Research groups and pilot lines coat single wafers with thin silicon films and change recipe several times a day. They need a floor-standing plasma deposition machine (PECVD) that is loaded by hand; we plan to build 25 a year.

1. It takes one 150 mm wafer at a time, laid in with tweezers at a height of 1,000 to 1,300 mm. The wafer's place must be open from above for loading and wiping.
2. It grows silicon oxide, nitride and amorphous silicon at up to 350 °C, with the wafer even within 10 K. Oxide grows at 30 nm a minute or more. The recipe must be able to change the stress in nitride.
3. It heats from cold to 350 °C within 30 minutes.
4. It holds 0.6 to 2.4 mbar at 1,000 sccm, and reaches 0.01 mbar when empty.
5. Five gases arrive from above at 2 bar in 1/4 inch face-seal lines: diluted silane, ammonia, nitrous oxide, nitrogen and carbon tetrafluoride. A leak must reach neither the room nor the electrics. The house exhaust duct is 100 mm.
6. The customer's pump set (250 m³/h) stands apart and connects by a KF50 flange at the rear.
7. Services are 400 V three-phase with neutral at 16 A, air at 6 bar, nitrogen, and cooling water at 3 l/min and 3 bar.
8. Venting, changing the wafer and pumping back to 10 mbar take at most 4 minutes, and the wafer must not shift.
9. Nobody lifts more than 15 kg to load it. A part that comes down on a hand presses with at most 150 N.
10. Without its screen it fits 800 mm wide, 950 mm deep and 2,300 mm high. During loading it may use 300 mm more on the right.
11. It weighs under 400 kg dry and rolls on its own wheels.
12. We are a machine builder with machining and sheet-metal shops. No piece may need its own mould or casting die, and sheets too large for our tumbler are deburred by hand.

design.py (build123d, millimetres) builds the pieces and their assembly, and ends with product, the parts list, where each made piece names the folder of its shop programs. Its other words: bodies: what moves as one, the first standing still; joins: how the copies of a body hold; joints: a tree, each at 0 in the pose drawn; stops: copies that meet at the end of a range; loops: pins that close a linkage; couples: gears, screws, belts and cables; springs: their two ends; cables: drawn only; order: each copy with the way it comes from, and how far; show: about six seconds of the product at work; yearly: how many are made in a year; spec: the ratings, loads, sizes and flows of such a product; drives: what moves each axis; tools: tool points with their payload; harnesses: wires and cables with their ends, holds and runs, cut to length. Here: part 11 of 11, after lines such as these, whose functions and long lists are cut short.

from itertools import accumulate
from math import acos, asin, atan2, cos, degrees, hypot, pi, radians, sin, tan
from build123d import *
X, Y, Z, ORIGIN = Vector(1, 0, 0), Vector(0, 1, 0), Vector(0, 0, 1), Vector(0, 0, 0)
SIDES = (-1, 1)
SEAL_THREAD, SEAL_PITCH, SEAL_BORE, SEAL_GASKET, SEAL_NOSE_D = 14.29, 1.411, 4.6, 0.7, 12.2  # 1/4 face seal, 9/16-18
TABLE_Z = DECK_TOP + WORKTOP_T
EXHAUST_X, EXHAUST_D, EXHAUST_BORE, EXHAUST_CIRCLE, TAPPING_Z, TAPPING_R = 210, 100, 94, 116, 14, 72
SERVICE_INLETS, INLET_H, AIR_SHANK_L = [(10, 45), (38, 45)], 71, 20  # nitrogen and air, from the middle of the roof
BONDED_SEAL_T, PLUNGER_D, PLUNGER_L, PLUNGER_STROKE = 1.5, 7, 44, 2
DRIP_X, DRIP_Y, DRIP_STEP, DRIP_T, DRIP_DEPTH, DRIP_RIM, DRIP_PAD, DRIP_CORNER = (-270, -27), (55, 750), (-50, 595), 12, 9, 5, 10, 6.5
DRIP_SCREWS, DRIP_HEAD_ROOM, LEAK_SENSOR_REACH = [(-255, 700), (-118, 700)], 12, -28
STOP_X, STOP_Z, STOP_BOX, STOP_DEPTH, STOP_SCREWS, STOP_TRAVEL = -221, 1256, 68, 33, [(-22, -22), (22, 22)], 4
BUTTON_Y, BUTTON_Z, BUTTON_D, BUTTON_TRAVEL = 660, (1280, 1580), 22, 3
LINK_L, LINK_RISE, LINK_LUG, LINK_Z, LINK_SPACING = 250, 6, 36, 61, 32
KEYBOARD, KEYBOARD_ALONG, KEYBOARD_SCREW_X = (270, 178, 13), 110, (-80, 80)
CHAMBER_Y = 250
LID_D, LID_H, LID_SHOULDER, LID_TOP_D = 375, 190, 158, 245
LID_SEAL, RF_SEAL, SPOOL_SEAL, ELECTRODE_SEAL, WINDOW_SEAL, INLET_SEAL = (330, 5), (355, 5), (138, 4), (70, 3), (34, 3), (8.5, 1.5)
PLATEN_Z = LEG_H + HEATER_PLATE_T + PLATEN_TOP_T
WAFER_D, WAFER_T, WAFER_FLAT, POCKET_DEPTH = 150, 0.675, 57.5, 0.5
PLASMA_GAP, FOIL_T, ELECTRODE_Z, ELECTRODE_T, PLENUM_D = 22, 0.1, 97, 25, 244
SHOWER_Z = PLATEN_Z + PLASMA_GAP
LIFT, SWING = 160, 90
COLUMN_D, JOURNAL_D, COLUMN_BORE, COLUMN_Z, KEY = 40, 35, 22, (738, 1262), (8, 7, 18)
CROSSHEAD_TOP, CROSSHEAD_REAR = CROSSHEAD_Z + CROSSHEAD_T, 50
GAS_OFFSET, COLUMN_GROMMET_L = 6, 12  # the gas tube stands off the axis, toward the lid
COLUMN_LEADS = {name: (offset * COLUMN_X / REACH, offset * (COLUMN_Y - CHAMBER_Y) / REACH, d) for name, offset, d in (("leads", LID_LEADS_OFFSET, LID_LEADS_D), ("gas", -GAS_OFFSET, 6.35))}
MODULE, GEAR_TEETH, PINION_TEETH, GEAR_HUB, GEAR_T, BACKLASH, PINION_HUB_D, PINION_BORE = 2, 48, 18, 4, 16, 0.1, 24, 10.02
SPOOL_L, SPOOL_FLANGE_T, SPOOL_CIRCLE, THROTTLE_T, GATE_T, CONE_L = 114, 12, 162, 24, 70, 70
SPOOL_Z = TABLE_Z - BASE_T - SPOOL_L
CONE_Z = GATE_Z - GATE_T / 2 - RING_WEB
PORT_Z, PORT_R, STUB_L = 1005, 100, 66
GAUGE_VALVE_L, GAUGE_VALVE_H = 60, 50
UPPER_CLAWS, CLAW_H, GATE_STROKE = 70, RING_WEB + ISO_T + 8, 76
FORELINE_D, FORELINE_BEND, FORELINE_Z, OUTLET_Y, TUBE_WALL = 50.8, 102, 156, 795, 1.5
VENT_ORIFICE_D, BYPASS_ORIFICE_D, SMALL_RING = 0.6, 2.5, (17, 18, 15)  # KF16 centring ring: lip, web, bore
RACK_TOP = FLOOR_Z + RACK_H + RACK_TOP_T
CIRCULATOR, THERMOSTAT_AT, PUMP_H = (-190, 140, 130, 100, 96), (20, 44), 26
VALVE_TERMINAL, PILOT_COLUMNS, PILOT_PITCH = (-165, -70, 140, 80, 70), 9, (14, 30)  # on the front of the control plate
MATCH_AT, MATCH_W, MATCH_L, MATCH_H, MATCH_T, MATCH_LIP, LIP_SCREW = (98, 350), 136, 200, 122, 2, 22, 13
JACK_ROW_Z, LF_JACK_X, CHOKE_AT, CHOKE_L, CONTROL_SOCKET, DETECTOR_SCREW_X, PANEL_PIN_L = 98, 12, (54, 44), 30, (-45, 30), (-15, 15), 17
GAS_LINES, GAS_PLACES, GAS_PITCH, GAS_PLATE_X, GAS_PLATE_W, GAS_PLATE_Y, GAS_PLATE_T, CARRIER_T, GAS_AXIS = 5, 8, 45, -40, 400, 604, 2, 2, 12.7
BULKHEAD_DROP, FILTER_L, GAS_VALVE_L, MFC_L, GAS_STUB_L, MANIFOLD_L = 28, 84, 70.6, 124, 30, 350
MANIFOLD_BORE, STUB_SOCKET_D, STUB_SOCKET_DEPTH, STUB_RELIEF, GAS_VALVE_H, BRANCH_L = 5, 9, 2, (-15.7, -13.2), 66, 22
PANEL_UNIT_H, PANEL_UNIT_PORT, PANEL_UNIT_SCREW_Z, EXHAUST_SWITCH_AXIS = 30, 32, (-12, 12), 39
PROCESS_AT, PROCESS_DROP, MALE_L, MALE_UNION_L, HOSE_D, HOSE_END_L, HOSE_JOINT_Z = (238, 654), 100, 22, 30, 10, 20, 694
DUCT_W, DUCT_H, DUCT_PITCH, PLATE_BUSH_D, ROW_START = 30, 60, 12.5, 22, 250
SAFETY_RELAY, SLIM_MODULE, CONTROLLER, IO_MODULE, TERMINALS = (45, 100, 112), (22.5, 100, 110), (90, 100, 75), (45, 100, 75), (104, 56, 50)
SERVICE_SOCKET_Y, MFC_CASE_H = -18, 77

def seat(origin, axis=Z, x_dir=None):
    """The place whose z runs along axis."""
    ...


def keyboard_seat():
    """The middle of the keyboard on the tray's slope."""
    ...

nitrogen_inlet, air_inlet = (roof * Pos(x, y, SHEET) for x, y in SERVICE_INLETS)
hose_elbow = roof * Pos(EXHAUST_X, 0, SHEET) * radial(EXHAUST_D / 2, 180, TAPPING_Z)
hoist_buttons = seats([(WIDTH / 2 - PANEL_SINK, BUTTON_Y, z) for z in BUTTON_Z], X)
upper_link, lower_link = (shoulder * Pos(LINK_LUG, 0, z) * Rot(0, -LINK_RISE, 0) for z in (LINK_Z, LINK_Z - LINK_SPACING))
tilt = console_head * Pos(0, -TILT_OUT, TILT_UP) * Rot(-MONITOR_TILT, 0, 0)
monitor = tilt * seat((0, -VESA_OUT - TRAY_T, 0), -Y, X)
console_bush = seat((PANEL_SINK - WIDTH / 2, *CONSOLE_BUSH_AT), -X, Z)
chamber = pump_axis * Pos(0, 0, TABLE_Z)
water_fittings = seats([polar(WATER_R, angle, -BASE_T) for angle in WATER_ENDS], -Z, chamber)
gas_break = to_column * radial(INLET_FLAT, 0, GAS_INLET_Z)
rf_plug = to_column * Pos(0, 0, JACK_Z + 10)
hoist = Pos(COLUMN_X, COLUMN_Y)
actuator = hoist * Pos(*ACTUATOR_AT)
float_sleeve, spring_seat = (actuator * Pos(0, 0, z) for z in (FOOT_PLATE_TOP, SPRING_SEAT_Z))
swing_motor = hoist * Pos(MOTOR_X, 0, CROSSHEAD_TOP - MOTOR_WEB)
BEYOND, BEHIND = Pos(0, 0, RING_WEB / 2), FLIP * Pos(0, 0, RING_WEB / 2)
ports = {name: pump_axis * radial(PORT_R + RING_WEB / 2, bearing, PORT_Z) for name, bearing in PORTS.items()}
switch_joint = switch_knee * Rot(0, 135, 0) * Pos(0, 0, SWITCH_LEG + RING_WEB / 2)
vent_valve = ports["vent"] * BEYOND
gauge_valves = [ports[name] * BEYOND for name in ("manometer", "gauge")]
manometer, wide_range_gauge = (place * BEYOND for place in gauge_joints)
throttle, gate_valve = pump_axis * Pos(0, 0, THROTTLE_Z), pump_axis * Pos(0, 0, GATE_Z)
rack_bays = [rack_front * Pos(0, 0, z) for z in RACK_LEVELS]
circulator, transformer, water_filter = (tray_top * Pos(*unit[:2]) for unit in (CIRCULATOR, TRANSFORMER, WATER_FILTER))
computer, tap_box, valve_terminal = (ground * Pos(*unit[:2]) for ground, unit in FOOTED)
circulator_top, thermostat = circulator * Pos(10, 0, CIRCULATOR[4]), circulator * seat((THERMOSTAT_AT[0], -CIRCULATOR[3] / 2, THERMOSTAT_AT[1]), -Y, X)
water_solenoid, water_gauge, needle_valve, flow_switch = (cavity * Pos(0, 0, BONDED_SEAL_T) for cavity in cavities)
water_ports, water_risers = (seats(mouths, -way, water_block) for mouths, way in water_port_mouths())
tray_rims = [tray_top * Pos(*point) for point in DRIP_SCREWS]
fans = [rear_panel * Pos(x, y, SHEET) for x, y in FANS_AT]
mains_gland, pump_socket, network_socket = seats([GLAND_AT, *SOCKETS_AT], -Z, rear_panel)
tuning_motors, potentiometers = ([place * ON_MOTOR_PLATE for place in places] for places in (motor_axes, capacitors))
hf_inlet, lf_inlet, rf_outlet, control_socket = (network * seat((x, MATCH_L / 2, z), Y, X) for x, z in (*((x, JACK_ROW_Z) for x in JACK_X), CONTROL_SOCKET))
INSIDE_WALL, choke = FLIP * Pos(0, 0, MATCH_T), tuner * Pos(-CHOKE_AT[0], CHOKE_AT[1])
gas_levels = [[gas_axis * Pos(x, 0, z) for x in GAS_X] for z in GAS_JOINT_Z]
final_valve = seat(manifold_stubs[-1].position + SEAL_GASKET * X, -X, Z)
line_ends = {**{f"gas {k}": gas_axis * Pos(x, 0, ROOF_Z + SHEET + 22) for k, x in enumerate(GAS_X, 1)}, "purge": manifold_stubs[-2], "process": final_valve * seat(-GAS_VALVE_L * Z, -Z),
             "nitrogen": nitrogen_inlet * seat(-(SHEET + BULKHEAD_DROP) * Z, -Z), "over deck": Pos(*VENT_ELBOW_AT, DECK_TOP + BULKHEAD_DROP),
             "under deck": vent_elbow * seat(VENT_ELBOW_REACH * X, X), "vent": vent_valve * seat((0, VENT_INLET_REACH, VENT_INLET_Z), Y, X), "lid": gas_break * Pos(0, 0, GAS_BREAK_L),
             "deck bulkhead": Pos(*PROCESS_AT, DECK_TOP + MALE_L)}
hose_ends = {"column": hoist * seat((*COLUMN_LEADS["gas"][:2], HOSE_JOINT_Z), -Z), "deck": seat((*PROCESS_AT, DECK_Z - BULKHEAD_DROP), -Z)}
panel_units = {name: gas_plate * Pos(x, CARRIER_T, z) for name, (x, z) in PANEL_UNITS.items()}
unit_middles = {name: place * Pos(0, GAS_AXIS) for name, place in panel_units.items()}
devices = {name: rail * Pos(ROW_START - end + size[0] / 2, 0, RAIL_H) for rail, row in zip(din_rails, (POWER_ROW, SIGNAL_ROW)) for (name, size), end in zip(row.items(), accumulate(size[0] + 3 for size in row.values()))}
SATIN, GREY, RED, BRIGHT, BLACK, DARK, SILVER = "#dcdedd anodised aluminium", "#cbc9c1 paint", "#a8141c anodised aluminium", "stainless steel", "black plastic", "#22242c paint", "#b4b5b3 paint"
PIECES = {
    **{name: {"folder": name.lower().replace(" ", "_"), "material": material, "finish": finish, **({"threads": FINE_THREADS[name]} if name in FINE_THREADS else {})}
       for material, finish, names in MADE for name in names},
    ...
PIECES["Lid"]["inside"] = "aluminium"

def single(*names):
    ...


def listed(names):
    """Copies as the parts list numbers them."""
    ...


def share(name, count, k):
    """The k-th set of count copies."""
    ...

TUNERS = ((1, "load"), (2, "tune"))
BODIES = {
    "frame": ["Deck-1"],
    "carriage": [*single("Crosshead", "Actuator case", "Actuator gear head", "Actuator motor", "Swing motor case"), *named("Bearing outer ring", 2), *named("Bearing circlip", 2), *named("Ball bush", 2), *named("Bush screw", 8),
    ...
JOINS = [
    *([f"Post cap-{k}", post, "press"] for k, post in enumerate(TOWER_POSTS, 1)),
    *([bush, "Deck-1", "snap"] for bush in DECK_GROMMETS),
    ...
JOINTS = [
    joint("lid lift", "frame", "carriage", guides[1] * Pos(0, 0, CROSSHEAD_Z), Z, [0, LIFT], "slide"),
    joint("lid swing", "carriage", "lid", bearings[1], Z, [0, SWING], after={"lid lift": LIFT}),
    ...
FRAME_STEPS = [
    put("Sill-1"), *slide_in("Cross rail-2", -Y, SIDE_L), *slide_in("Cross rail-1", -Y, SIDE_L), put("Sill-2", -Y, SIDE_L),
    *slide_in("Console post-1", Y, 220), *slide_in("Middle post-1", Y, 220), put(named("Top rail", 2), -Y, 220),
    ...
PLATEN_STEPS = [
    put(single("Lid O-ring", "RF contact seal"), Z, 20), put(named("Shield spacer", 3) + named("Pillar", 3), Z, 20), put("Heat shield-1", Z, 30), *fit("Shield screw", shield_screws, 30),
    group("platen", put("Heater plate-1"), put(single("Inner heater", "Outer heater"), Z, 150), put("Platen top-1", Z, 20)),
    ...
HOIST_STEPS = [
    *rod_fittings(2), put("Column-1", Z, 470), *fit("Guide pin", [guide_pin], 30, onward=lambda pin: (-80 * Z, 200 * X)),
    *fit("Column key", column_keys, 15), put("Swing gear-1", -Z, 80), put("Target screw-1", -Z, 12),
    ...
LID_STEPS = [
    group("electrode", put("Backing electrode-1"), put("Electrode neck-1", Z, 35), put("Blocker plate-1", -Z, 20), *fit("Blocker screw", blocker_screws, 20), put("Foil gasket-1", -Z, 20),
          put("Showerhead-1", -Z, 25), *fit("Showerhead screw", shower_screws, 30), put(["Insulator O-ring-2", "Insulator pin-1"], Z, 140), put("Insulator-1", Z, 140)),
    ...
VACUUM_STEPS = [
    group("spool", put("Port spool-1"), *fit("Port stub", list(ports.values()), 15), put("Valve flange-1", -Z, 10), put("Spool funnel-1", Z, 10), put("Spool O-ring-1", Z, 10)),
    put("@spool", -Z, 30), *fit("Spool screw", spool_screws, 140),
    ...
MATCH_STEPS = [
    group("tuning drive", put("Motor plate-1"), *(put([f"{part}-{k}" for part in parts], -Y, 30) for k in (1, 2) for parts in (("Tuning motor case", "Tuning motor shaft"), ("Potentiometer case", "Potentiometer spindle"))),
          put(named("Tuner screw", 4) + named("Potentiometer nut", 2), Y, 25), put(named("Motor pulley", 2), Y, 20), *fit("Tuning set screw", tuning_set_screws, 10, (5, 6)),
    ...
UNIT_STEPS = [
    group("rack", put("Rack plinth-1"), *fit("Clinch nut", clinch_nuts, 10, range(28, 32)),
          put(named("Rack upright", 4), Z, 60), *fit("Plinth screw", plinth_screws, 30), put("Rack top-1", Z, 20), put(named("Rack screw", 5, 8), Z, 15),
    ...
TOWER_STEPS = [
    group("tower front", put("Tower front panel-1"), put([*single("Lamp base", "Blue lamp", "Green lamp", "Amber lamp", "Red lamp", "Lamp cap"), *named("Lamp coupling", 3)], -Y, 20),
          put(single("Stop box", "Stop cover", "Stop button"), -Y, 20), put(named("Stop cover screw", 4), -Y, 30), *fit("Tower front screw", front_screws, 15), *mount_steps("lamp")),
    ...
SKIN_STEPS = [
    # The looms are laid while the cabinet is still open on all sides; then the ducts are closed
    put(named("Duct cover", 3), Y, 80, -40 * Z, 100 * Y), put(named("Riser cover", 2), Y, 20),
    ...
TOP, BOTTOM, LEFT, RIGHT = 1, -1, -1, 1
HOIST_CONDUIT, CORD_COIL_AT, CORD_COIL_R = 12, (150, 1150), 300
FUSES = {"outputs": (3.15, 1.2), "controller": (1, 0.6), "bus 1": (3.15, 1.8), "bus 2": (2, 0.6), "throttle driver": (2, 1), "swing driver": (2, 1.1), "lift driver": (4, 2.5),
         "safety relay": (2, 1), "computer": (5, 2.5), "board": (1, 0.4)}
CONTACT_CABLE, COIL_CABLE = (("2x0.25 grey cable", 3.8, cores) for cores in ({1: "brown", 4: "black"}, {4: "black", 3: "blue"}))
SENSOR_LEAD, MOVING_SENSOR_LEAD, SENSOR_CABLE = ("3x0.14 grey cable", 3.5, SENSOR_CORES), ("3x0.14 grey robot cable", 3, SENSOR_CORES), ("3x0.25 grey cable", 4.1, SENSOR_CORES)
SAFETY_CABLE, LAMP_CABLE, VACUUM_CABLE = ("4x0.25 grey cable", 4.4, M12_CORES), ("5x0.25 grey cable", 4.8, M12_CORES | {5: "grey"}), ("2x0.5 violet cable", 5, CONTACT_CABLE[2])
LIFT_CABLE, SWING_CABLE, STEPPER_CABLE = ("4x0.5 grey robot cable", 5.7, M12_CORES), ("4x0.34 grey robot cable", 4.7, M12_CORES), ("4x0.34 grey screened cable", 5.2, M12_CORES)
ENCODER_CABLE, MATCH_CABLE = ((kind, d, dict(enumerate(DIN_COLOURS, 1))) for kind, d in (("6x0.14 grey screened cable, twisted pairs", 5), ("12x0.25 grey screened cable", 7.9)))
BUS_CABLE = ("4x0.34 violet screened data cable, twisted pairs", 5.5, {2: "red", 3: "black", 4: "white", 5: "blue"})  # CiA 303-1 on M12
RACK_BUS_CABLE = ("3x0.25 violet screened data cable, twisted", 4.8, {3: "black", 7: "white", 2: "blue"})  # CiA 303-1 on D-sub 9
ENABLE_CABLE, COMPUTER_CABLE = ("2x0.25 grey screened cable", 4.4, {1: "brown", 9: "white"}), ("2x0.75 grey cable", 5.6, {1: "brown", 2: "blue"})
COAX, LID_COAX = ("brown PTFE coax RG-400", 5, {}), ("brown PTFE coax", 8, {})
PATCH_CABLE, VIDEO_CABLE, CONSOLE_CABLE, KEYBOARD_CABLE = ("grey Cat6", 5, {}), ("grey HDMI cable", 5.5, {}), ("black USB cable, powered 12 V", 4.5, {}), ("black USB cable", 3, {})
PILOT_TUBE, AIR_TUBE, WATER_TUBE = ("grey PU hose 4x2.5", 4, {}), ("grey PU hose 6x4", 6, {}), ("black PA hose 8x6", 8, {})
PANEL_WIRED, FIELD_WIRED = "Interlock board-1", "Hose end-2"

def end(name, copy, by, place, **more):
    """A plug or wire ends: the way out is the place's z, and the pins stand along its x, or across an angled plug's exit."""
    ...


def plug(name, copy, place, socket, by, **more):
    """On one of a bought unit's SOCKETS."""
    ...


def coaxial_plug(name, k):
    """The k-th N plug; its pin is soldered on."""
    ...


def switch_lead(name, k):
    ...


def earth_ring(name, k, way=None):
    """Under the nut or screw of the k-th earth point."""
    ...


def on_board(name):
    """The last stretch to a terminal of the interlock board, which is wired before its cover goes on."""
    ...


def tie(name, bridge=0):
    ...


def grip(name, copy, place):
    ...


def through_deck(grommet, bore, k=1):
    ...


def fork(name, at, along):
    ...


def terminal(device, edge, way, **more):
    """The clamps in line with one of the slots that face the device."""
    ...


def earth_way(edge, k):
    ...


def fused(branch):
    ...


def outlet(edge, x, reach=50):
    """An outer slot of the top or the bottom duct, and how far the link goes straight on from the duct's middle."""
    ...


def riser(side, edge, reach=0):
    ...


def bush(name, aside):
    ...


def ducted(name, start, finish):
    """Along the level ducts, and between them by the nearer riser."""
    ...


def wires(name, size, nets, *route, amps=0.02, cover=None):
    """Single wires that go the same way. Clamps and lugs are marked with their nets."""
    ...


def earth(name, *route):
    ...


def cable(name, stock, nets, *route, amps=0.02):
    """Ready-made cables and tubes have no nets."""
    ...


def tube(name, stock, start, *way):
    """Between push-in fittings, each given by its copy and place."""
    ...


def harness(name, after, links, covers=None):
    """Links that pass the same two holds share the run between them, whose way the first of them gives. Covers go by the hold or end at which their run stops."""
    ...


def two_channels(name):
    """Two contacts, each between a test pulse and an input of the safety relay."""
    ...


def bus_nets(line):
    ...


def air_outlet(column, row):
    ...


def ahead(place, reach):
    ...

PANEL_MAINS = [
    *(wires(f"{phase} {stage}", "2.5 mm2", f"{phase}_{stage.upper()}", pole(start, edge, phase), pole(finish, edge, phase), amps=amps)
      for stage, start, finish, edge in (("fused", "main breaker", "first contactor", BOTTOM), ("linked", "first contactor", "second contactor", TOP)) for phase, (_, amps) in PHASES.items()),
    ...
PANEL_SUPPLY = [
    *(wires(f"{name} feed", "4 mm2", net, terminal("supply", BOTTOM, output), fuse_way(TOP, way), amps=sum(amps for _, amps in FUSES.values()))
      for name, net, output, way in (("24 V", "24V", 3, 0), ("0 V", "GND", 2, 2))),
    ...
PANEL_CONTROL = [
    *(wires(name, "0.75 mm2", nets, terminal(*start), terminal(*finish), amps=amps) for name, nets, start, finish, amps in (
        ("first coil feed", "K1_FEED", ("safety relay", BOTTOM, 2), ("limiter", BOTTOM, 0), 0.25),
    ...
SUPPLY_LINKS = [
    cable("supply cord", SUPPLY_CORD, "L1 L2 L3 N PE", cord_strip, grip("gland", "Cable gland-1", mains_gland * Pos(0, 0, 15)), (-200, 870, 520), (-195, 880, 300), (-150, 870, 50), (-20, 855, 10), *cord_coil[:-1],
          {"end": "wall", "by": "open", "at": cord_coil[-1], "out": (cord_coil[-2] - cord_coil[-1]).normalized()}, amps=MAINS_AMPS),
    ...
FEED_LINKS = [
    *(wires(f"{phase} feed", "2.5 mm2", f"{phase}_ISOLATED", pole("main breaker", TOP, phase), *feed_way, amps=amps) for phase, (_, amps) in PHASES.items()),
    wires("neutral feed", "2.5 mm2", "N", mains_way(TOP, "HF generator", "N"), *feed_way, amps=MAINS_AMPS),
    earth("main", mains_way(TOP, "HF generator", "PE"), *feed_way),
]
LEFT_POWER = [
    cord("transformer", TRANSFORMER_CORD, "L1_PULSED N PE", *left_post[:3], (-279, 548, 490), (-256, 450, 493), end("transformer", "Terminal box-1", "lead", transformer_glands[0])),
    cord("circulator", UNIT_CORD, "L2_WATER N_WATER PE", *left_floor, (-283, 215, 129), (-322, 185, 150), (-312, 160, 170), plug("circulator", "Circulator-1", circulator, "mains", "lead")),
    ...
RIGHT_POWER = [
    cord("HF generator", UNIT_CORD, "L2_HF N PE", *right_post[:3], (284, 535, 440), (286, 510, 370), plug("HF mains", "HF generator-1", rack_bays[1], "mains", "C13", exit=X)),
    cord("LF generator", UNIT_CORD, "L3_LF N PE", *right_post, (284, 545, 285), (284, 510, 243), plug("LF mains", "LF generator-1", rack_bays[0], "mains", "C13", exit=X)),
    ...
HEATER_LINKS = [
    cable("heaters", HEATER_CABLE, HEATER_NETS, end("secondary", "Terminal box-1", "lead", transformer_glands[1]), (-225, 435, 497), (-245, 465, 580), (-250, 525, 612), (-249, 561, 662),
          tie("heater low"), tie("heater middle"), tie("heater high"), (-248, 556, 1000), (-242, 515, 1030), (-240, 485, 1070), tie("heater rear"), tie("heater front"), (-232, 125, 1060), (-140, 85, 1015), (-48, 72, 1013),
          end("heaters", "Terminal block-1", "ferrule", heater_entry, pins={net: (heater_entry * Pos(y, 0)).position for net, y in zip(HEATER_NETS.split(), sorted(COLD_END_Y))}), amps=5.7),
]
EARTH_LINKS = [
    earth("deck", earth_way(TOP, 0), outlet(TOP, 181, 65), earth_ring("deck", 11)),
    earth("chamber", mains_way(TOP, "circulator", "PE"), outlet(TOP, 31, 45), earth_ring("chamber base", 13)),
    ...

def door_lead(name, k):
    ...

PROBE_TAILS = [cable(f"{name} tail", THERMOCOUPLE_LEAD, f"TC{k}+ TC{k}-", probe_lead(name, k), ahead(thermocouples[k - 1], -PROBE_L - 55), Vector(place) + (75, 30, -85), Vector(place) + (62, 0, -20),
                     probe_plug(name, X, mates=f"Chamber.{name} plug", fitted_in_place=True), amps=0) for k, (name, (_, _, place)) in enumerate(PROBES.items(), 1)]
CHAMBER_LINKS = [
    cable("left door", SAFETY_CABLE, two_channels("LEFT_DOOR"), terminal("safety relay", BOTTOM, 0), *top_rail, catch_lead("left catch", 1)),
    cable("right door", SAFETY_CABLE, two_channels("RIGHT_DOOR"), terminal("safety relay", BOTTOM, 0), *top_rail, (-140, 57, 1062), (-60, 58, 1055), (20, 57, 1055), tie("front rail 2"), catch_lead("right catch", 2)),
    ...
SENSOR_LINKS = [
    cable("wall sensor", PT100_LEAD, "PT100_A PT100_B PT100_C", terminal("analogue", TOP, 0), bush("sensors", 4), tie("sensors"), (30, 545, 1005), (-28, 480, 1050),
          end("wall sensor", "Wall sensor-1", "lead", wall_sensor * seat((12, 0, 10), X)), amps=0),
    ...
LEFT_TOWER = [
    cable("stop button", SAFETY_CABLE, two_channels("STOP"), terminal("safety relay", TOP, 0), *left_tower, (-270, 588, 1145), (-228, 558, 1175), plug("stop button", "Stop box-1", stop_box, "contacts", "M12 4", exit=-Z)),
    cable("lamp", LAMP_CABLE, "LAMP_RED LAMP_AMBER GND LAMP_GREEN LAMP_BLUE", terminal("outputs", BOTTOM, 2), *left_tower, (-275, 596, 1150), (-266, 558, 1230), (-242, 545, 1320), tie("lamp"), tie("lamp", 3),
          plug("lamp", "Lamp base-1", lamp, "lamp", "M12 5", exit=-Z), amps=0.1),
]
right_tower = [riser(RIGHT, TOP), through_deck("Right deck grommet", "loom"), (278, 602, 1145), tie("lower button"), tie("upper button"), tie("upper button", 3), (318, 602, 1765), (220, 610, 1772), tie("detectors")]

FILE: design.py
RIGHT_TOWER = [
    *(cable(f"hoist button {k}", SAFETY_CABLE, two_channels(f"HAND_{k}"), terminal("safety relay", TOP, 1), *right_tower[:3 + k], (300, 598, button.position.Z - 35), (280, 605, button.position.Z),
            end(f"hoist button {k}", f"Hoist button body-{k}", "M12 4", button * seat(-34 * Z, -Z), exit=-Y)) for k, button in enumerate(hoist_buttons, 1)),
    cable("silane detector", SAFETY_CABLE, "24V_SAFETY_RELAY DETECTOR_READY GND AIR_CLEAN", terminal("safety relay", TOP, 2), *right_tower,
          end("silane detector", "Silane detector-1", "lead", unit_middles["detector"] * seat(-PANEL_UNIT_PORT * Z, -Z)), amps=0.1),
    cable("exhaust switch", CONTACT_CABLE, "+24V EXHAUST_COIL", *on_board("exhaust")[::-1], (-42, 549, 840), *ducted("exhaust switch", bush("board", -5), right_tower[0]), *right_tower[1:], (95, 612, 1765), (52, 618, 1750),
          end("exhaust switch", "Exhaust switch-1", "M12 4", unit_middles["exhaust"] * seat(-PANEL_UNIT_PORT * Z, -Z))),
    cable("control door", SAFETY_CABLE, two_channels("CONTROL_DOOR"), terminal("safety relay", TOP, 1), outlet(TOP, 206, 60), tie("door switch"), (200, 675, 1072), (152, 705, 1036), (152, 750, 1033),
          door_lead("control door", 1)),
]

# What rides on the carriage is fed by a standing loop of conduit, which rolls over the lift
hoist_loop = [tie("hoist low"), tie("hoist high"), (112, 559, 885), (130, 554, 930), (174, 542, 949), (217, 530, 930), (235, 525, 885), tie("hoist loop")]
HOIST_LINKS = [
    cable("lift motor", LIFT_CABLE, "LIFT_A1 LIFT_A2 LIFT_B1 LIFT_B2", terminal("lift driver", BOTTOM, 0), bush("hoist", 4), *hoist_loop, (238, 524, 712), (238, 456, 712), (237, 454, 800),
          plug("lift motor", "Actuator motor-1", actuator * Pos(0, 0, CROSSHEAD_TOP), "motor", "M12 4", exit=-Z), amps=FUSES["lift driver"][1] / 2),
    cable("swing motor", SWING_CABLE, "SWING_A BRAKE SWING_B GND", terminal("swing driver", BOTTOM, 0), bush("hoist", 3), *hoist_loop, (233, 524, 715), (185, 515, 710),
          plug("swing motor", "Swing motor case-1", swing_motor, "motor", "M8 4"), amps=0.8),
    cable("lid home", MOVING_SENSOR_LEAD, "24V_CONTROLLER LID_HOME GND", terminal("inputs", BOTTOM, 1), bush("hoist", -4), *hoist_loop, (232, 522, 715), (226, 480, 720), (220, 445, 742), tie("carriage"),
          (186, 411, 740), (180, 405, 712), (165, 420, 712), switch_lead("lid home", 3)),
    cable("lid out", MOVING_SENSOR_LEAD, "24V_CONTROLLER LID_OUT GND", terminal("inputs", BOTTOM, 2), bush("hoist", -4), *hoist_loop, (230, 520, 718), (205, 463, 712), switch_lead("lid out", 4)),
]

# The lift-off switches' leads go through the foot plate with them, and get their ferrules afterwards
LIFT_OFF_LINKS = [
    cable("lift-off", SENSOR_LEAD, "24V_SAFETY_RELAY LIFT_OFF GND", terminal("safety relay", BOTTOM, 3, fitted_in_place=True), outlet(BOTTOM, 244), (260, 510, 548), (262, 437, 545), switch_lead("lift-off", 5)),
    cable("second lift-off", SENSOR_LEAD, "24V_SAFETY_RELAY LIFT_OFF_2 GND", terminal("safety relay", BOTTOM, 2, fitted_in_place=True), outlet(BOTTOM, 231), (239, 510, 548), (241, 431, 545), switch_lead("second lift-off", 6)),
]

# The two violet leads hang in one drape behind the right door
drape = [tie("match top", 3), tie("match top"), (65, 228, 650), (61, 205, 535), tie("drape"), (62, 105, 530), (100, 82, 578), fork("drape", (215, 80, 665), (1, 0, 1.2))]
GAUGE_LINKS = [
    cable("vacuum switch", VACUUM_CABLE, "+24V VACUUM_COIL", *on_board("vacuum")[::-1], (-12, 535, 655), (60, 480, 650), *drape, (255, 50, 740), (264, 32, 805),
          plug("vacuum switch", "Pressure switch-1", switch_joint * BEYOND, "contact", "M12 4")),
    cable("wide-range gauge", BUS_CABLE, bus_nets(2), plug("bus out", "Valve terminal-1", valve_terminal, "bus out", "M12 5"), (-172, 517, 630), (-30, 505, 640), (58, 480, 650), *drape, (268, 88, 760), (286, 100, 860), (268, 160, 995),
          plug("wide-range gauge", "Wide range gauge-1", wide_range_gauge, "bus", "M12 5"), amps=0.2),
    cable("lid down", SENSOR_LEAD, "+24V LID_COIL GND", *on_board("lid")[::-1], (49, 535, 658), (66, 480, 654), drape[0], (70, 385, 660), (120, 368, 668), (166, 374, 668), switch_lead("lid down", 1)),
    cable("valve bus", BUS_CABLE, bus_nets(2), terminal("controller", BOTTOM, 0), outlet(BOTTOM, -94, 70), (-205, 519.5, 595), plug("bus in", "Valve terminal-1", valve_terminal, "bus in", "M12 5"),
          amps=FUSES["bus 2"][1]),
    *(cable(f"{name} pilots", COIL_CABLE, f"{name.upper()} GND", *on_board(name)[::-1], *way, plug(f"{name} pilots", "Valve terminal-1", valve_terminal, name, by), amps=amps)
      for name, by, amps, way in (("gas", "M8 3", 0.2, [(-62, 550, 660), (-123, 521, 660)]), ("silane", "M8 4", 0.1, [(-48, 545, 650), (-146, 520, 650)]))),
]

# On the rear panel: its ends and ties are made when it is on. Pump set and network use different pins of their like sockets, so a swapped plug does no harm
water_strip, computer_strip = [tie("water"), tie("water", 3)], [tie("computer", 1), tie("computer", 3)]
WATER_LINKS = [
    cable("water solenoid", COIL_CABLE, "WATER_ON GND", terminal("outputs", BOTTOM, 1), outlet(BOTTOM, -44), (-52, 735, 510), *water_strip, (-58, 742, 198), (-130, 700, 194),
          plug("water solenoid", "Water solenoid-1", water_solenoid, "coil", "M8 3"), amps=0.3),
    cable("leak sensor", SENSOR_LEAD, "24V_CONTROLLER LEAK GND", terminal("inputs", BOTTOM, 0), outlet(BOTTOM, -56), (-57, 735, 510), *water_strip, (-60, 740, 180), (-140, 703, 175),
          end("leak sensor", "Leak sensor-1", "lead", tray_rims[1] * Pos(LEAK_SENSOR_REACH, 0, 15.5 - DRIP_DEPTH))),
    cable("flow switch", SENSOR_CABLE, "+24V WATER_COIL GND", *on_board("water")[::-1], (-28, 525, 655), (-32, 530, 615), (-55, 730, 505), *water_strip, (-58, 738, 245), (-95, 650, 250),
          end("flow switch", "Flow switch-1", "M12 4", flow_switch * Pos(0, 0, 52), exit=X)),
    cable("pump set", COIL_CABLE, "PUMP_RUN GND", terminal("outputs", BOTTOM, 0), outlet(BOTTOM, -131, 134), end("pump socket", "Panel socket-1", "screw", pump_socket * seat(-13 * Z, -Z)), amps=0.1),
]
COMPUTER_LINKS = [
    *(cable(f"fan {k}", COIL_CABLE, "FANS GND", terminal("outputs", BOTTOM, k - 1), outlet(BOTTOM, 44 + DUCT_PITCH * k, 25), fork("fans", (62, 592, 605), -Z), (26, 680, 500), (40, 725, 455), (58, 745, 462), tie("computer"),
            end(f"fan {k}", f"Fan-{k}", "lead", fans[k - 1] * seat((x, -60, 12), -Y, X)), amps=0.2) for k, x in ((1, 20), (2, -45))),
    cable("computer supply", COMPUTER_CABLE, "24V_COMPUTER GND", fused("computer"), outlet(BOTTOM, 106), (85, 715, 480), *computer_strip, (75, 735, 265), (138, 693, 255),
          plug("computer supply", "Computer-1", computer, "supply", "pluggable 5.08 2"), amps=FUSES["computer"][1]),
    cable("controller network", PATCH_CABLE, "", end("controller network", "Logic controller-1", "RJ45", devices["controller"] * Pos(0, SERVICE_SOCKET_Y, CONTROLLER[2])), (-50, 705, 730), (-35, 700, 620), (50, 715, 475),
          *computer_strip, (68, 735, 270), (108, 694, 255), plug("controller port", "Computer-1", computer, "controller", "RJ45"), amps=0),
    cable("plant network", PATCH_CABLE, "", end("network socket", "Panel socket-2", "screw", network_socket * seat(-13 * Z, -Z)), (-78, 700, 531), (10, 700, 520), (55, 725, 470), *computer_strip,
          (83, 696, 255), plug("network port", "Computer-1", computer, "network", "RJ45"), amps=0),
]

# The console's leads have a loop of their own at shoulder, elbow and head
console_way = [tie("lower bay"), tie("lower bay", 3), tie("upper bay"), tie("upper bay", 3), (270, 683, 1020), through_deck("Right deck grommet", "loom", 2), (266, 683, 1160), (215, 685, 1165), (160, 612, 1160), tie("console right"), tie("console middle"), tie("console left"),
               (-225, 615, 1162), (-262, 618, 1250), grip("console bush", "Console grommet-1", console_bush), (-385, 608, 1258), (-415, 640, 1235), (-405, 630, 1190), (-425, 590, 1180), (-465, 578, 1186),
               tie("shoulder"), (-555, 578, 1196), tie("elbow"), (-585, 578, 1320), (-610, 555, 1415), (-635, 515, 1390), (-630, 510, 1300), tie("forearm"), (-605, 480, 1205), (-560, 480, 1205), (-520, 500, 1260)]
CONSOLE_LINKS = [
    cable("video", VIDEO_CABLE, "", plug("computer video", "Computer-1", computer, "video", "HDMI"), (222, 691, 275), (318, 685, 325), *console_way, (-488, 478, 1288), plug("monitor video", "Monitor-1", monitor, "video", "HDMI"), amps=0.05),
    cable("console supply", CONSOLE_CABLE, "", plug("computer console", "Computer-1", computer, "console", "USB-A"), (254, 691, 265), (320, 685, 315), *console_way, (-490, 484, 1314),
          plug("monitor supply", "Monitor-1", monitor, "supply", "USB-B"), amps=1.7),
    cable("keyboard", KEYBOARD_CABLE, "", end("keyboard", "Keyboard-1", "lead", tilt * keyboard_seat() * seat((60, KEYBOARD[1] / 2, 6), Y)), plug("monitor keyboard", "Monitor-1", monitor, "keyboard", "USB-A"), amps=0.1),
]

# RF. The HF generator's plugs take two cables each, and pass bus and enable on
hf_bus, lf_bus, hf_enable, lf_enable = (plug(f"{band} {socket}", f"{band} generator-1", rack_bays[level], socket, by, exit=-X)
                                        for socket, by in (("bus", "D-sub 9"), ("interlock", "D-sub 15")) for band, level in (("HF", 1), ("LF", 0)))
MATCH_NETS = "LOAD_A LOAD_B TUNE_A TUNE_B POT_5V POT_0V LOAD_POSITION TUNE_POSITION MAGNITUDE PHASE DETECTOR_0V"
RACK_LINKS = [
    cable("generator bus", RACK_BUS_CABLE, "GND CAN2_H CAN2_L", terminal("controller", BOTTOM, -1), outlet(BOTTOM, -19, 60), (22, 480, 535), tie("left upright"), (25, 480, 420), (5, 500, 360), hf_bus),
    cable("LF bus", RACK_BUS_CABLE, "GND CAN2_H CAN2_L", hf_bus, (0, 508, 352), (0, 508, 233), lf_bus),
    cable("RF enable", ENABLE_CABLE, "RF GND", *on_board("RF")[::-1], (26, 525, 655), (28, 485, 540), tie("left upright"), (30, 485, 440), (15, 503, 396), hf_enable),
    cable("LF enable", ENABLE_CABLE, "RF GND", hf_enable, (12, 520, 388), (12, 520, 268), lf_enable),
    cable("match control", MATCH_CABLE, MATCH_NETS, plug("match controller", "Match controller-1", rack_bays[2], "network", "D-sub 15"), (87, 520, 450), (72, 570, 495), (55, 545, 543),
          end("matching network", "Panel socket-3", "M17 12", control_socket * Pos(0, 0, 9)), amps=0.3),
]
COAXIAL_LINKS = [
    cable("HF", COAX, "", coaxial_plug("HF output", 5), (127, 580, 330), (80, 595, 520), (66, 560, 608), coaxial_plug("HF inlet", 1), amps=2.5),
    cable("LF", COAX, "", coaxial_plug("LF output", 4), (130, 570, 203), (230, 570, 215), (262, 535, 300), (284, 470, 330), tie("right upright"), (284, 455, 500), (282, 380, 518), (262, 330, 518), tie("rack top"),
          (258, 212, 522), plug("tap box in", "Tap box-1", tap_box, "in", "lead"), amps=3.2),
    cable("tapped LF", COAX, "", plug("tap box out", "Tap box-1", tap_box, "out", "lead"), (118, 212, 648), tie("match coax"), tie("match coax", 3), (135, 480, 648), (130, 535, 630), (126, 575, 628), (122, 605, 600), (116, 585, 562), (111, 550, 580), (110, 530, 610),
          coaxial_plug("LF inlet", 2), amps=3.2),
]
# The lid's coaxial lead and earth turn with the column, and hang from its foot in a loop that takes up lift and swing
column_top, column_foot = (grip(f"column {name}", f"Column grommet-{k}", hoist * Pos(*COLUMN_LEADS["leads"][:2], z))
                           for name, k, z in (("top", 2, COLUMN_Z[1] - COLUMN_GROMMET_L / 2), ("foot", 1, COLUMN_Z[0] + COLUMN_GROMMET_L / 2)))
lid_way = [column_top, column_foot, (168, 466, 670), (173, 495, 540), (180, 550, 435), (210, 630, 405), (265, 695, 445), (275, 728, 490), tie("lid loop")]
LID_LINKS = [
    cable("RF", LID_COAX, "", end("lid RF", "RF plug-1", "solder", rf_plug * seat((25, 0, 35), X)), (58, 324, 1416), (135, 405, 1392), (170, 455, 1320), *lid_way, (170, 722, 555), (148, 660, 600), (148, 560, 611),
          coaxial_plug("RF outlet", 3), amps=8),
    earth("lid", earth_way(BOTTOM, 3), outlet(BOTTOM, 181), (183, 640, 585), (190, 715, 548), *lid_way[::-1], (165, 460, 1300), (100, 432, 1298), earth_ring("lid", 16)),
]

# Inside the matching network: PTFE wires, soldered, along the left wall and through the partition
match_socket = end("control socket", "Panel socket-3", "solder", control_socket * seat((-5, 0, -15), -X, Y), pitch=1.2)
match_way = [match_socket, fork("detector", (34, 425, 535), (0, -1, -0.6)), *({"hold": f"floor dab {k}", "by": "glue", "on": "Match chassis-1", "at": Vector(34, y, RACK_TOP + MATCH_T + 2), "along": Y} for k, y in ((1, 395), (2, 365))),
             (34, 342, 540), (42, 336, 551), (42, 315, 551), fork("drives", (38, 280, 551), -Y)]
pot_lugs = [end(f"{name} potentiometer", f"Potentiometer case-{k}", "solder", potentiometers[k - 1] * seat((0, 13, -10), -Z, X), pitch=4) for k, name in TUNERS]
motor_lugs = [end(f"{name} motor", f"Tuning motor case-{k}", "solder", seat(tuning_motors[k - 1].position - 33 * Y - 12 * Z, -Z, Y), pitch=5) for k, name in TUNERS]
tune_way = [match_way[-1], (42, 260, 548), fork("tune", (100, 260, 548), X)]
MATCH_LINKS = [
    wires("load motor", "AWG24 PTFE", "LOAD_A LOAD_B", *match_way, (42, 262, 556), (66, 263, 570), motor_lugs[0], amps=0.3),
    wires("tune motor", "AWG24 PTFE", "TUNE_A TUNE_B", *match_way[:-1], *tune_way, (128, 262, 555), motor_lugs[1], amps=0.3),
    wires("load position", "AWG24 PTFE", "POT_5V LOAD_POSITION POT_0V", *match_way, (46, 268, 560), (64, 268, 564), pot_lugs[0]),
    wires("tune position", "AWG24 PTFE", "TUNE_POSITION", *match_way[:-1], *tune_way, (126, 266, 562), pot_lugs[1]),
    wires("tune reference", "AWG24 PTFE", "POT_5V POT_0V", pot_lugs[0], *tune_way, pot_lugs[1]),
    wires("detector", "AWG24 PTFE", "MAGNITUDE PHASE DETECTOR_0V", *match_way[:2], (35, 405, 560), (36, 430, 600), end("detector", "RF detector-1", "solder", hf_inlet * seat((-20, 0, -6), -X, Y), pitch=3)),
    wires("choke in", "AWG18 PTFE 600 V", "LF", end("LF jack", "Panel jack-1", "solder", lf_inlet * seat(-PANEL_PIN_L * Z, -Z)), (112, 418, 612), (150, 410, 614), (152, 345, 616),
          end("choke start", "LF choke-1", "lead", choke * seat((0, 9.5, 10), Y)), amps=3.2),
    wires("choke out", "AWG18 PTFE 600 V", "ELECTRODE", end("choke end", "LF choke-1", "lead", choke * Pos(-4, 5, CHOKE_L)), (156, 415, 600), end("outlet jack", "Panel jack-2", "solder", rf_outlet * seat(-PANEL_PIN_L * Z, -Z)), amps=3.2),
]


def pilot(name, copy, port, column, row, *way):
    """From the valve terminal; the lower row's tubes pass in front of the upper row's."""
    return tube(name, PILOT_TUBE, ("Valve terminal-1", air_outlet(column, row)), ahead(air_outlet(column, row), 30 - 6 * row), *way, (copy, port))


def valve_row(name, level, row, trunk, last):
    """One loom runs behind a row of gas valves, and drops a tube at each; the last goes on to a valve of its own."""
    ports = [valve * seat((0, GAS_VALVE_H, -GAS_VALVE_L / 2), Y) for valve in gas_levels[level]]
    names = [*share("Gas valve", GAS_LINES - 1, (level + 1) // 2), f"Branch valve-{(level + 1) // 2}"]
    forks = [fork(f"{name} {k}", ahead(port, 28) + Vector(-30, 0, -12), X) for k, port in enumerate(ports[1:], 2)]
    corner = Vector(-306, 698, forks[0]["at"].Z)
    ways = [[*trunk, corner + Vector(12, 0, -15), ahead(ports[0], 24) - 12 * X], *([*trunk, corner + Vector(8, 4, -25), *forks[:k], ahead(ports[k], 28)] for k in range(1, GAS_LINES))]
    return [*(pilot(f"{name} valve {k + 1}", names[k], ports[k], k, row, *ways[k]) for k in range(GAS_LINES)), pilot(*last, GAS_LINES, row, *ways[-1][:-1], ahead(last[2], 32))]


# The pilot tubes go over the control plate and through the deck in one loom; the flow controllers' bus and the gas door's lead join them on the gas plate
to_deck = [fork("valve terminal", (-190, 462, 890), Z), (-190, 465, 1060), tie("deck tubes"), (-190, 615, 1060), (-190, 678, 1048), through_deck("Pilot deck grommet", "tubes")]
to_valves = [*to_deck, (-190, 680, 1150), (-190, 618, 1220), tie("tubes"), (-195, 620, 1325), (-312, 688, 1425), tie("lower tubes", 3)]
to_gas_box = [riser(LEFT, TOP), through_deck("Left deck grommet", "bus"), (-256, 622, 1140), (-205, 634, 1200), *to_valves[-4:]]
air_ports = {name: unit_middles[name] * seat(GAS_VALVE_H * Y, Y) for name in ("bypass", "purge")} | {"final": final_valve * seat((0, GAS_VALVE_H, -GAS_VALVE_L / 2), Y)}

gauge_ports = [seat((valve * Pos(0, 10 - GAUGE_VALVE_H, GAUGE_VALVE_L / 2)).position - 14 * Z, -Z) for valve in gauge_valves]


def flow_plug(k, socket):
    return plug(f"flow controller {k} {socket}", f"Flow controller-{k}", gas_levels[2][k - 1], socket, "M12 5", exit=Z if socket == "upper" else -Z)


def flow_jumper(k):
    """To the next flow controller, by the upper and the lower sockets in turn."""
    start, finish = (flow_plug(j, "upper" if k % 2 else "lower") for j in (k, k + 1))
    bight = [node["at"] + Vector(8 * side, 22, 0) + 65 * node["exit"] for node, side in zip((start, finish), SIDES)]
    return cable(f"flow bus {k}", BUS_CABLE, bus_nets(1), start, *bight, finish, amps=0.2 * (GAS_LINES - k))


GAS_PANEL_LINKS = [
    *valve_row("outlet", 3, BOTTOM, to_valves, ("final valve", "Final valve-1", air_ports["final"])),
    *valve_row("inlet", 1, TOP, [*to_valves, tie("upper tubes", 3)], ("silane bypass", "Silane bypass valve-1", air_ports["bypass"])),
    pilot("purge valve", "Purge valve-1", air_ports["purge"], 6, TOP, *to_valves[:-3], (-175, 630, 1320), (-90, 715, 1380), ahead(air_ports["purge"], 32)),
    tube("air supply", AIR_TUBE, ("Valve terminal-1", valve_terminal * seat((-25, VALVE_TERMINAL[3] / 2, 50), Y)), (-190, 512, 840), *to_deck, (-180, 690, 1180), (40, 680, 1210), (85, 612, 1270), tie("air low"),
         (88, 612, 1380), (122, 655, 1480), (125, 655, 1560), (125, 620, 1625), ("Air regulator-1", unit_middles["air"] * seat(-PANEL_UNIT_PORT * Z, -Z))),
    cable("flow bus", BUS_CABLE, bus_nets(1), terminal("controller", TOP, 1), *to_gas_box, (-305, 700, 1550), (-205, 722, 1560), (-198, 738, 1612), flow_plug(1, "lower"), amps=0.2 * GAS_LINES),
    cable("gas door", SAFETY_CABLE, two_channels("GAS_DOOR"), terminal("safety relay", TOP, 0), *to_gas_box, tie("upper tubes", 3), (-318, 682, 1735), (-320, 654, 1790), tie("gas door switch", 2),
          (-320, 655, 1905), (-275, 714, 1928), (-262, 750, 1930), door_lead("gas door", 2)),
    *(flow_jumper(k) for k in range(1, GAS_LINES)),
    tube("air inlet", AIR_TUBE, ("Air inlet-1", air_inlet * seat(-AIR_SHANK_L * Z, -Z)), (42, 688, 1860), (120, 630, 1790), ("Air regulator-1", unit_middles["air"] * seat(PANEL_UNIT_PORT * Z, Z))),
    tube("exhaust sensing", PILOT_TUBE, ("Hose elbow-1", hose_elbow * seat((-TAPPING_Z - 8, 0, TAPPING_R - EXHAUST_D / 2), -X)), (138, 645, 1862),
         ("Exhaust switch-1", panel_units["exhaust"] * seat((PANEL_UNIT_PORT, EXHAUST_SWITCH_AXIS, 0), X))),
]
VACUUM_PILOTS = [
    pilot("gate", "Gate valve body-1", gate_valve * seat((-28, 150, 0), -X), 8, BOTTOM, (-85, 420, 820), (-70, 400, 880)),
    pilot("vent valve", "Vent valve-1", vent_valve * Pos(0, 0, 88), 8, TOP, (-100, 465, 930), (-50, 485, 1000), (-5, 478, 1008)),
    pilot("bypass valve", "Bypass valve-1", ports["bypass"] * BEYOND * seat((-21, 0, 95), -X), 7, TOP, (-138, 400, 920)),
    pilot("manometer valve", "Gauge valve-1", gauge_ports[0], 6, BOTTOM, (-145, 380, 820), (-140, 225, 880), (-136, 208, 930)),
    pilot("gauge valve", "Gauge valve-2", gauge_ports[1], 7, BOTTOM, (-110, 435, 900), (-50, 405, 940), (60, 350, 945), (122, 316, 950)),
]
WATER_TUBES = [
    tube("inlet", WATER_TUBE, ("Water fitting-5", water_risers[0] * Pos(0, 0, 18)), (-220, 730, 390), (-200, 620, 510), (-209, 480, 555), ("Water filter-1", water_filter * Pos(0, 0, 350))),
    tube("filtered", WATER_TUBE, ("Water filter-1", water_filter * seat((32, 0, 320), X)), (-70, 460, 445), (-45, 330, 312), (-50, 178, 218), ("Circulator-1", circulator * seat((CIRCULATOR[2] / 2, 30, 76), X))),
    tube("outlet", WATER_TUBE, ("Circulator-1", circulator * seat((CIRCULATOR[2] / 2, 30, 55), X)), (-50, 176, 190), (-45, 400, 212), (-70, 520, 370), (-165, 720, 385), ("Water fitting-6", water_risers[1] * Pos(0, 0, 18))),
    tube("loop flow", WATER_TUBE, ("Circulator tank-1", circulator_top * Pos(-10, 0, 264)), (-188, 150, 575), (-155, 380, 640), (-72, 385, 800), (-60, 385, 940), ("Water fitting-1", water_fittings[0] * Pos(0, 0, 18))),
    tube("loop return", WATER_TUBE, ("Water fitting-2", water_fittings[1] * Pos(0, 0, 18)), (-56, 376, 930), (-58, 378, 780), (-130, 365, 625), (-168, 150, 572), ("Circulator tank-1", circulator_top * Pos(10, 0, 264))),
]

HARNESSES = [
    harness("Matching network", "Match coil-1", MATCH_LINKS),
    harness("Panel mains", PANEL_WIRED, PANEL_MAINS),
    harness("Panel 24 V", PANEL_WIRED, PANEL_SUPPLY),
    harness("Panel control", PANEL_WIRED, PANEL_CONTROL),
    harness("Water tubes", FIELD_WIRED, WATER_TUBES),
    harness("Vacuum pilots", FIELD_WIRED, VACUUM_PILOTS),
    harness("Gas panel", FIELD_WIRED, GAS_PANEL_LINKS, {node["hold"]: "ties" for item in GAS_PANEL_LINKS[:2 * GAS_LINES + 2] for node in item["route"][3:-1] if isinstance(node, dict)}),
    harness("Mains feed", FIELD_WIRED, FEED_LINKS, {"isolator out": "sleeve"}),
    harness("Left power", FIELD_WIRED, LEFT_POWER),
    harness("Right power", FIELD_WIRED, RIGHT_POWER),
    harness("Heaters", FIELD_WIRED, HEATER_LINKS),
    harness("Earths", FIELD_WIRED, EARTH_LINKS),
    harness("Chamber", FIELD_WIRED, CHAMBER_LINKS),
    harness("Probe tails", FIELD_WIRED, PROBE_TAILS),
    harness("Sensors", FIELD_WIRED, SENSOR_LINKS),
    harness("Left tower", "Button nut-2", LEFT_TOWER),
    harness("Right tower", FIELD_WIRED, RIGHT_TOWER),
    harness("Hoist", FIELD_WIRED, HOIST_LINKS, dict.fromkeys(("hoist high tie", "hoist loop tie"), f"conduit {HOIST_CONDUIT}")),
    harness("Lift-off", FIELD_WIRED, LIFT_OFF_LINKS),
    harness("Gauges", FIELD_WIRED, GAUGE_LINKS),
    harness("Rack signals", FIELD_WIRED, RACK_LINKS),
    harness("Coaxial leads", FIELD_WIRED, COAXIAL_LINKS),
    harness("Lid", FIELD_WIRED, LID_LINKS),
    harness("Water signals", FIELD_WIRED, WATER_LINKS),
    harness("Computer", FIELD_WIRED, COMPUTER_LINKS),
    harness("Supply cord", "Isolator body-1", SUPPLY_LINKS),
    harness("Console", "Console grommet-1", CONSOLE_LINKS),
]

CABLES = [{"d": HOSE_D, "finish": BRIGHT, "through": [
    ["lid", ahead(hose_ends["column"], SEAL_GASKET + HOSE_END_L), -Z], ["carriage", (173, 471, 570), (0.1, 0.2, -1)], ["frame", (182, 505, 430), (0, 0.2, -1)], ["frame", (185, 595, 305), Y],
    ["frame", (212, 680, 430), (0.1, 0, 1)], ["frame", (236, 690, 680), Z], ["frame", ahead(hose_ends["deck"], SEAL_GASKET + HOSE_END_L), Z]]}]

PROCESS_WALLS = single("Lid", "Window", "Chamber base", "Backing electrode", "Spool funnel", "Port spool", "Throttle body", "Reducer cone", "Foreline")

product = {
    "name": "PECVD deposition system",
    "yearly": 25,
    "pieces": PIECES,
    "bodies": {body: listed(names) for body, names in BODIES.items()},
    "joins": JOINS,
    "joints": JOINTS,
    "stops": [{"joint": "lid lift", "at": 0, "between": ["Ball bush-2", "Stop collar-1"]}, {"joint": "lid lift", "at": LIFT, "between": ["Ball bush-2", "Stop collar-2"]},
              *({"joint": "gate", "at": end, "between": ["Gate-1", "Gate valve body-1"]} for end in (0, GATE_STROKE)),
              *({"joint": "lid swing", "at": end, "between": ["Column-1", "Guide pin-1"]} for end in (0, SWING)),
              *({"joint": f"hoist button {k}", "at": BUTTON_TRAVEL, "between": [f"Hoist button-{k}", f"Hoist button body-{k}"]} for k in (1, 2)),
              {"joint": "water valve", "at": 0, "between": ["Water plunger-1", "Water solenoid-1"]}, {"joint": "water valve", "at": PLUNGER_STROKE, "between": ["Water plunger-1", "Water manifold-1"]},
              {"joint": "stop button", "at": STOP_TRAVEL, "between": ["Stop button-1", "Stop cover-1"]},
              {"joint": "left door", "at": 0, "between": ["Catch plate-1", "Door catch-1"]}, {"joint": "right door", "at": 0, "between": ["Catch plate-2", "Door catch-2"]},
              # The rear doors shut on their foam seals as well as on their switches
              {"joint": "control door", "at": 0, "between": ["Control door-1", "Door switch-1"]}, {"joint": "gas door", "at": 0, "between": ["Gas door-1", "Door switch-2"]}],
    "loops": [{"between": ["lower link", "elbow"], "at": (lower_link * Pos(LINK_L, 0)).position, "axis": Y}],
    "couples": [{"follows": "swing motor", "drive": "lid swing", "ratio": -GEAR_TEETH / PINION_TEETH, "between": ["Swing pinion-1", "Swing gear-1"]},
                *({"follows": f"{name} motor", "drive": f"{name} capacitor", "between": [f"Motor pulley-{k}", f"Shaft pulley-{k}"], "belt": f"Tuning belt-{k}"} for k, name in TUNERS)],
    "drives": [{"joint": "lid lift", "by": single("Actuator rod", "Actuator case"), "rated": 1500, "peak": 2000, "speed": 15, "brake": True},
               {"joint": "lid swing", "by": single("Swing motor case", "Swing motor shaft"), "rated": 8, "peak": 8, "speed": 20, "brake": True},
               {"joint": "throttle", "by": single("Throttle motor case", "Throttle motor shaft"), "rated": 0.4, "peak": 0.45, "speed": 180, "brake": False},
               {"joint": "gate", "by": single("Gate valve body", "Gate"), "rated": 600, "peak": 750, "speed": 50, "brake": False},
               *({"joint": f"{name} capacitor", "by": [f"Tuning motor case-{k}", f"Tuning motor shaft-{k}"], "rated": 0.35, "peak": 0.6, "speed": 180, "brake": False} for k, name in TUNERS),
               {"joint": "water valve", "by": single("Water solenoid", "Water plunger"), "rated": 12, "peak": 15, "speed": 100, "brake": False}],
    "tools": [{"on": "Platen top-1", "at": [0, CHAMBER_Y, TABLE_Z + PLATEN_Z], "payload_kg": 1}],
    "springs": [{"copy": "Float spring-1", "from": ["frame", float_sleeve.position], "to": ["frame", spring_seat.position]}],
    "harnesses": HARNESSES,
    "cables": CABLES,
    "order": FRAME_STEPS + PLATEN_STEPS + HOIST_STEPS + VACUUM_STEPS + LID_STEPS + MATCH_STEPS + UNIT_STEPS + TOWER_STEPS + SKIN_STEPS,
    "show": [{"move": {"lid lift": LIFT}, "seconds": 1.2}, {"move": {"lid swing": SWING}, "seconds": 1.2}, {"move": {"left door": 110, "right door": 110}, "seconds": 1},
             {"move": {"lid swing": 0}, "seconds": 1}, {"move": {"lid lift": 0}, "seconds": 1}, {"move": {"gate": GATE_STROKE, "throttle": 90}, "seconds": 0.6},
             {"move": {"throttle": 25, "load capacitor": -60, "tune capacitor": 45}, "seconds": 0.5}, {"move": {"left door": 0, "right door": 0}, "seconds": 0.8}, {"light": True, "seconds": 0.6}],
    # The mass is an estimate: dry, without the pump set, which stands apart
    "spec": {"grams": 320000, "volts": 400, "watts": 5000, "wafer": WAFER_D, "mbar": 0.005, "range_c": [80, 400], "vacuum": PROCESS_WALLS,
             "wetted": PROCESS_WALLS + single("Gas manifold", "Manifold stub", "Silane bend", "Process line", "Lid line", "Return strap", "Electrode neck", "Blocker plate", "Showerhead", "Insulator", "Platen top", "Heater plate", "Heat shield"),
             "meets": ["SiH4", "NH3", "N2O", "CF4 plasma"],
             "mates": [["Foreline flange-2", "KF50 flange", [0, OUTLET_Y, FORELINE_Z], Y], ["Foreline flange-3", "KF50 flange", [0, CHAMBER_Y, CONE_Z - CONE_L], -Z],
                       ["Valve flange-2", "ISO-K63 flange", [0, CHAMBER_Y, CONE_Z], Z], ["Valve flange-1", "ISO-K63 flange", [0, CHAMBER_Y, SPOOL_Z], -Z],
                       ["Port stub-1", "KF16 flange"], ["Small flange-3", "KF16 flange"], ["Platen top-1", "wafer pocket 150"], ["Manifold stub-7", "face seal 1/4 male"],
                       ["Gas break-1", "face seal 1/4 male"], ["RF jack-1", "N jack"], ["Keyboard tray-1", "VESA 100"]],
             "hot": {"Inner heater-1": 420, "Outer heater-1": 420, "Heater transformer-1": 85},
             "flows": [{"of": "water", "bar": 3, "in": (water_ports[0] * Pos(0, 0, 15)).position, "out": (water_risers[0] * Pos(0, 0, 15)).position,
                        "open": {"water valve": 0}, "shut": {"water valve": PLUNGER_STROKE}, "bore": 1.5},
                       {"of": "water", "bar": 3, "in": (water_fittings[0] * Pos(0, 0, 15)).position, "out": (water_fittings[1] * Pos(0, 0, 15)).position, "bore": 5},
                       {"of": "gas", "bar": 1, "in": [0, CHAMBER_Y, PORT_Z], "out": [0, OUTLET_Y - 12, FORELINE_Z], "open": {"gate": GATE_STROKE, "throttle": 90}, "shut": {"gate": 0}, "bore": 20},
                       {"of": "gas", "bar": 1, "in": (gas_levels[0][0] * Pos(0, 0, 20)).position, "out": (line_ends["process"] * Pos(0, 0, 10)).position, "bore": 3},
                       {"of": "gas", "bar": 2, "in": (nitrogen_inlet * Pos(0, 15, INLET_H)).position, "out": (vent_valve * Pos(0, 0, 10)).position, "bore": VENT_ORIFICE_D},
                       {"of": "gas", "bar": 1, "in": (gas_break * Pos(0, 0, 58)).position, "out": (chamber * Pos(0, 0, SHOWER_Z - PLASMA_GAP / 2)).position, "bore": 0.8}],
             "loads": [{"on": "Lid-1", "newtons": round(0.1 * pi * LID_SEAL[0] ** 2 / 4, -2), "way": -Z, "at": (chamber * Pos(LID_TOP_D / 2 - 15, 0, LID_H)).position}]},
}
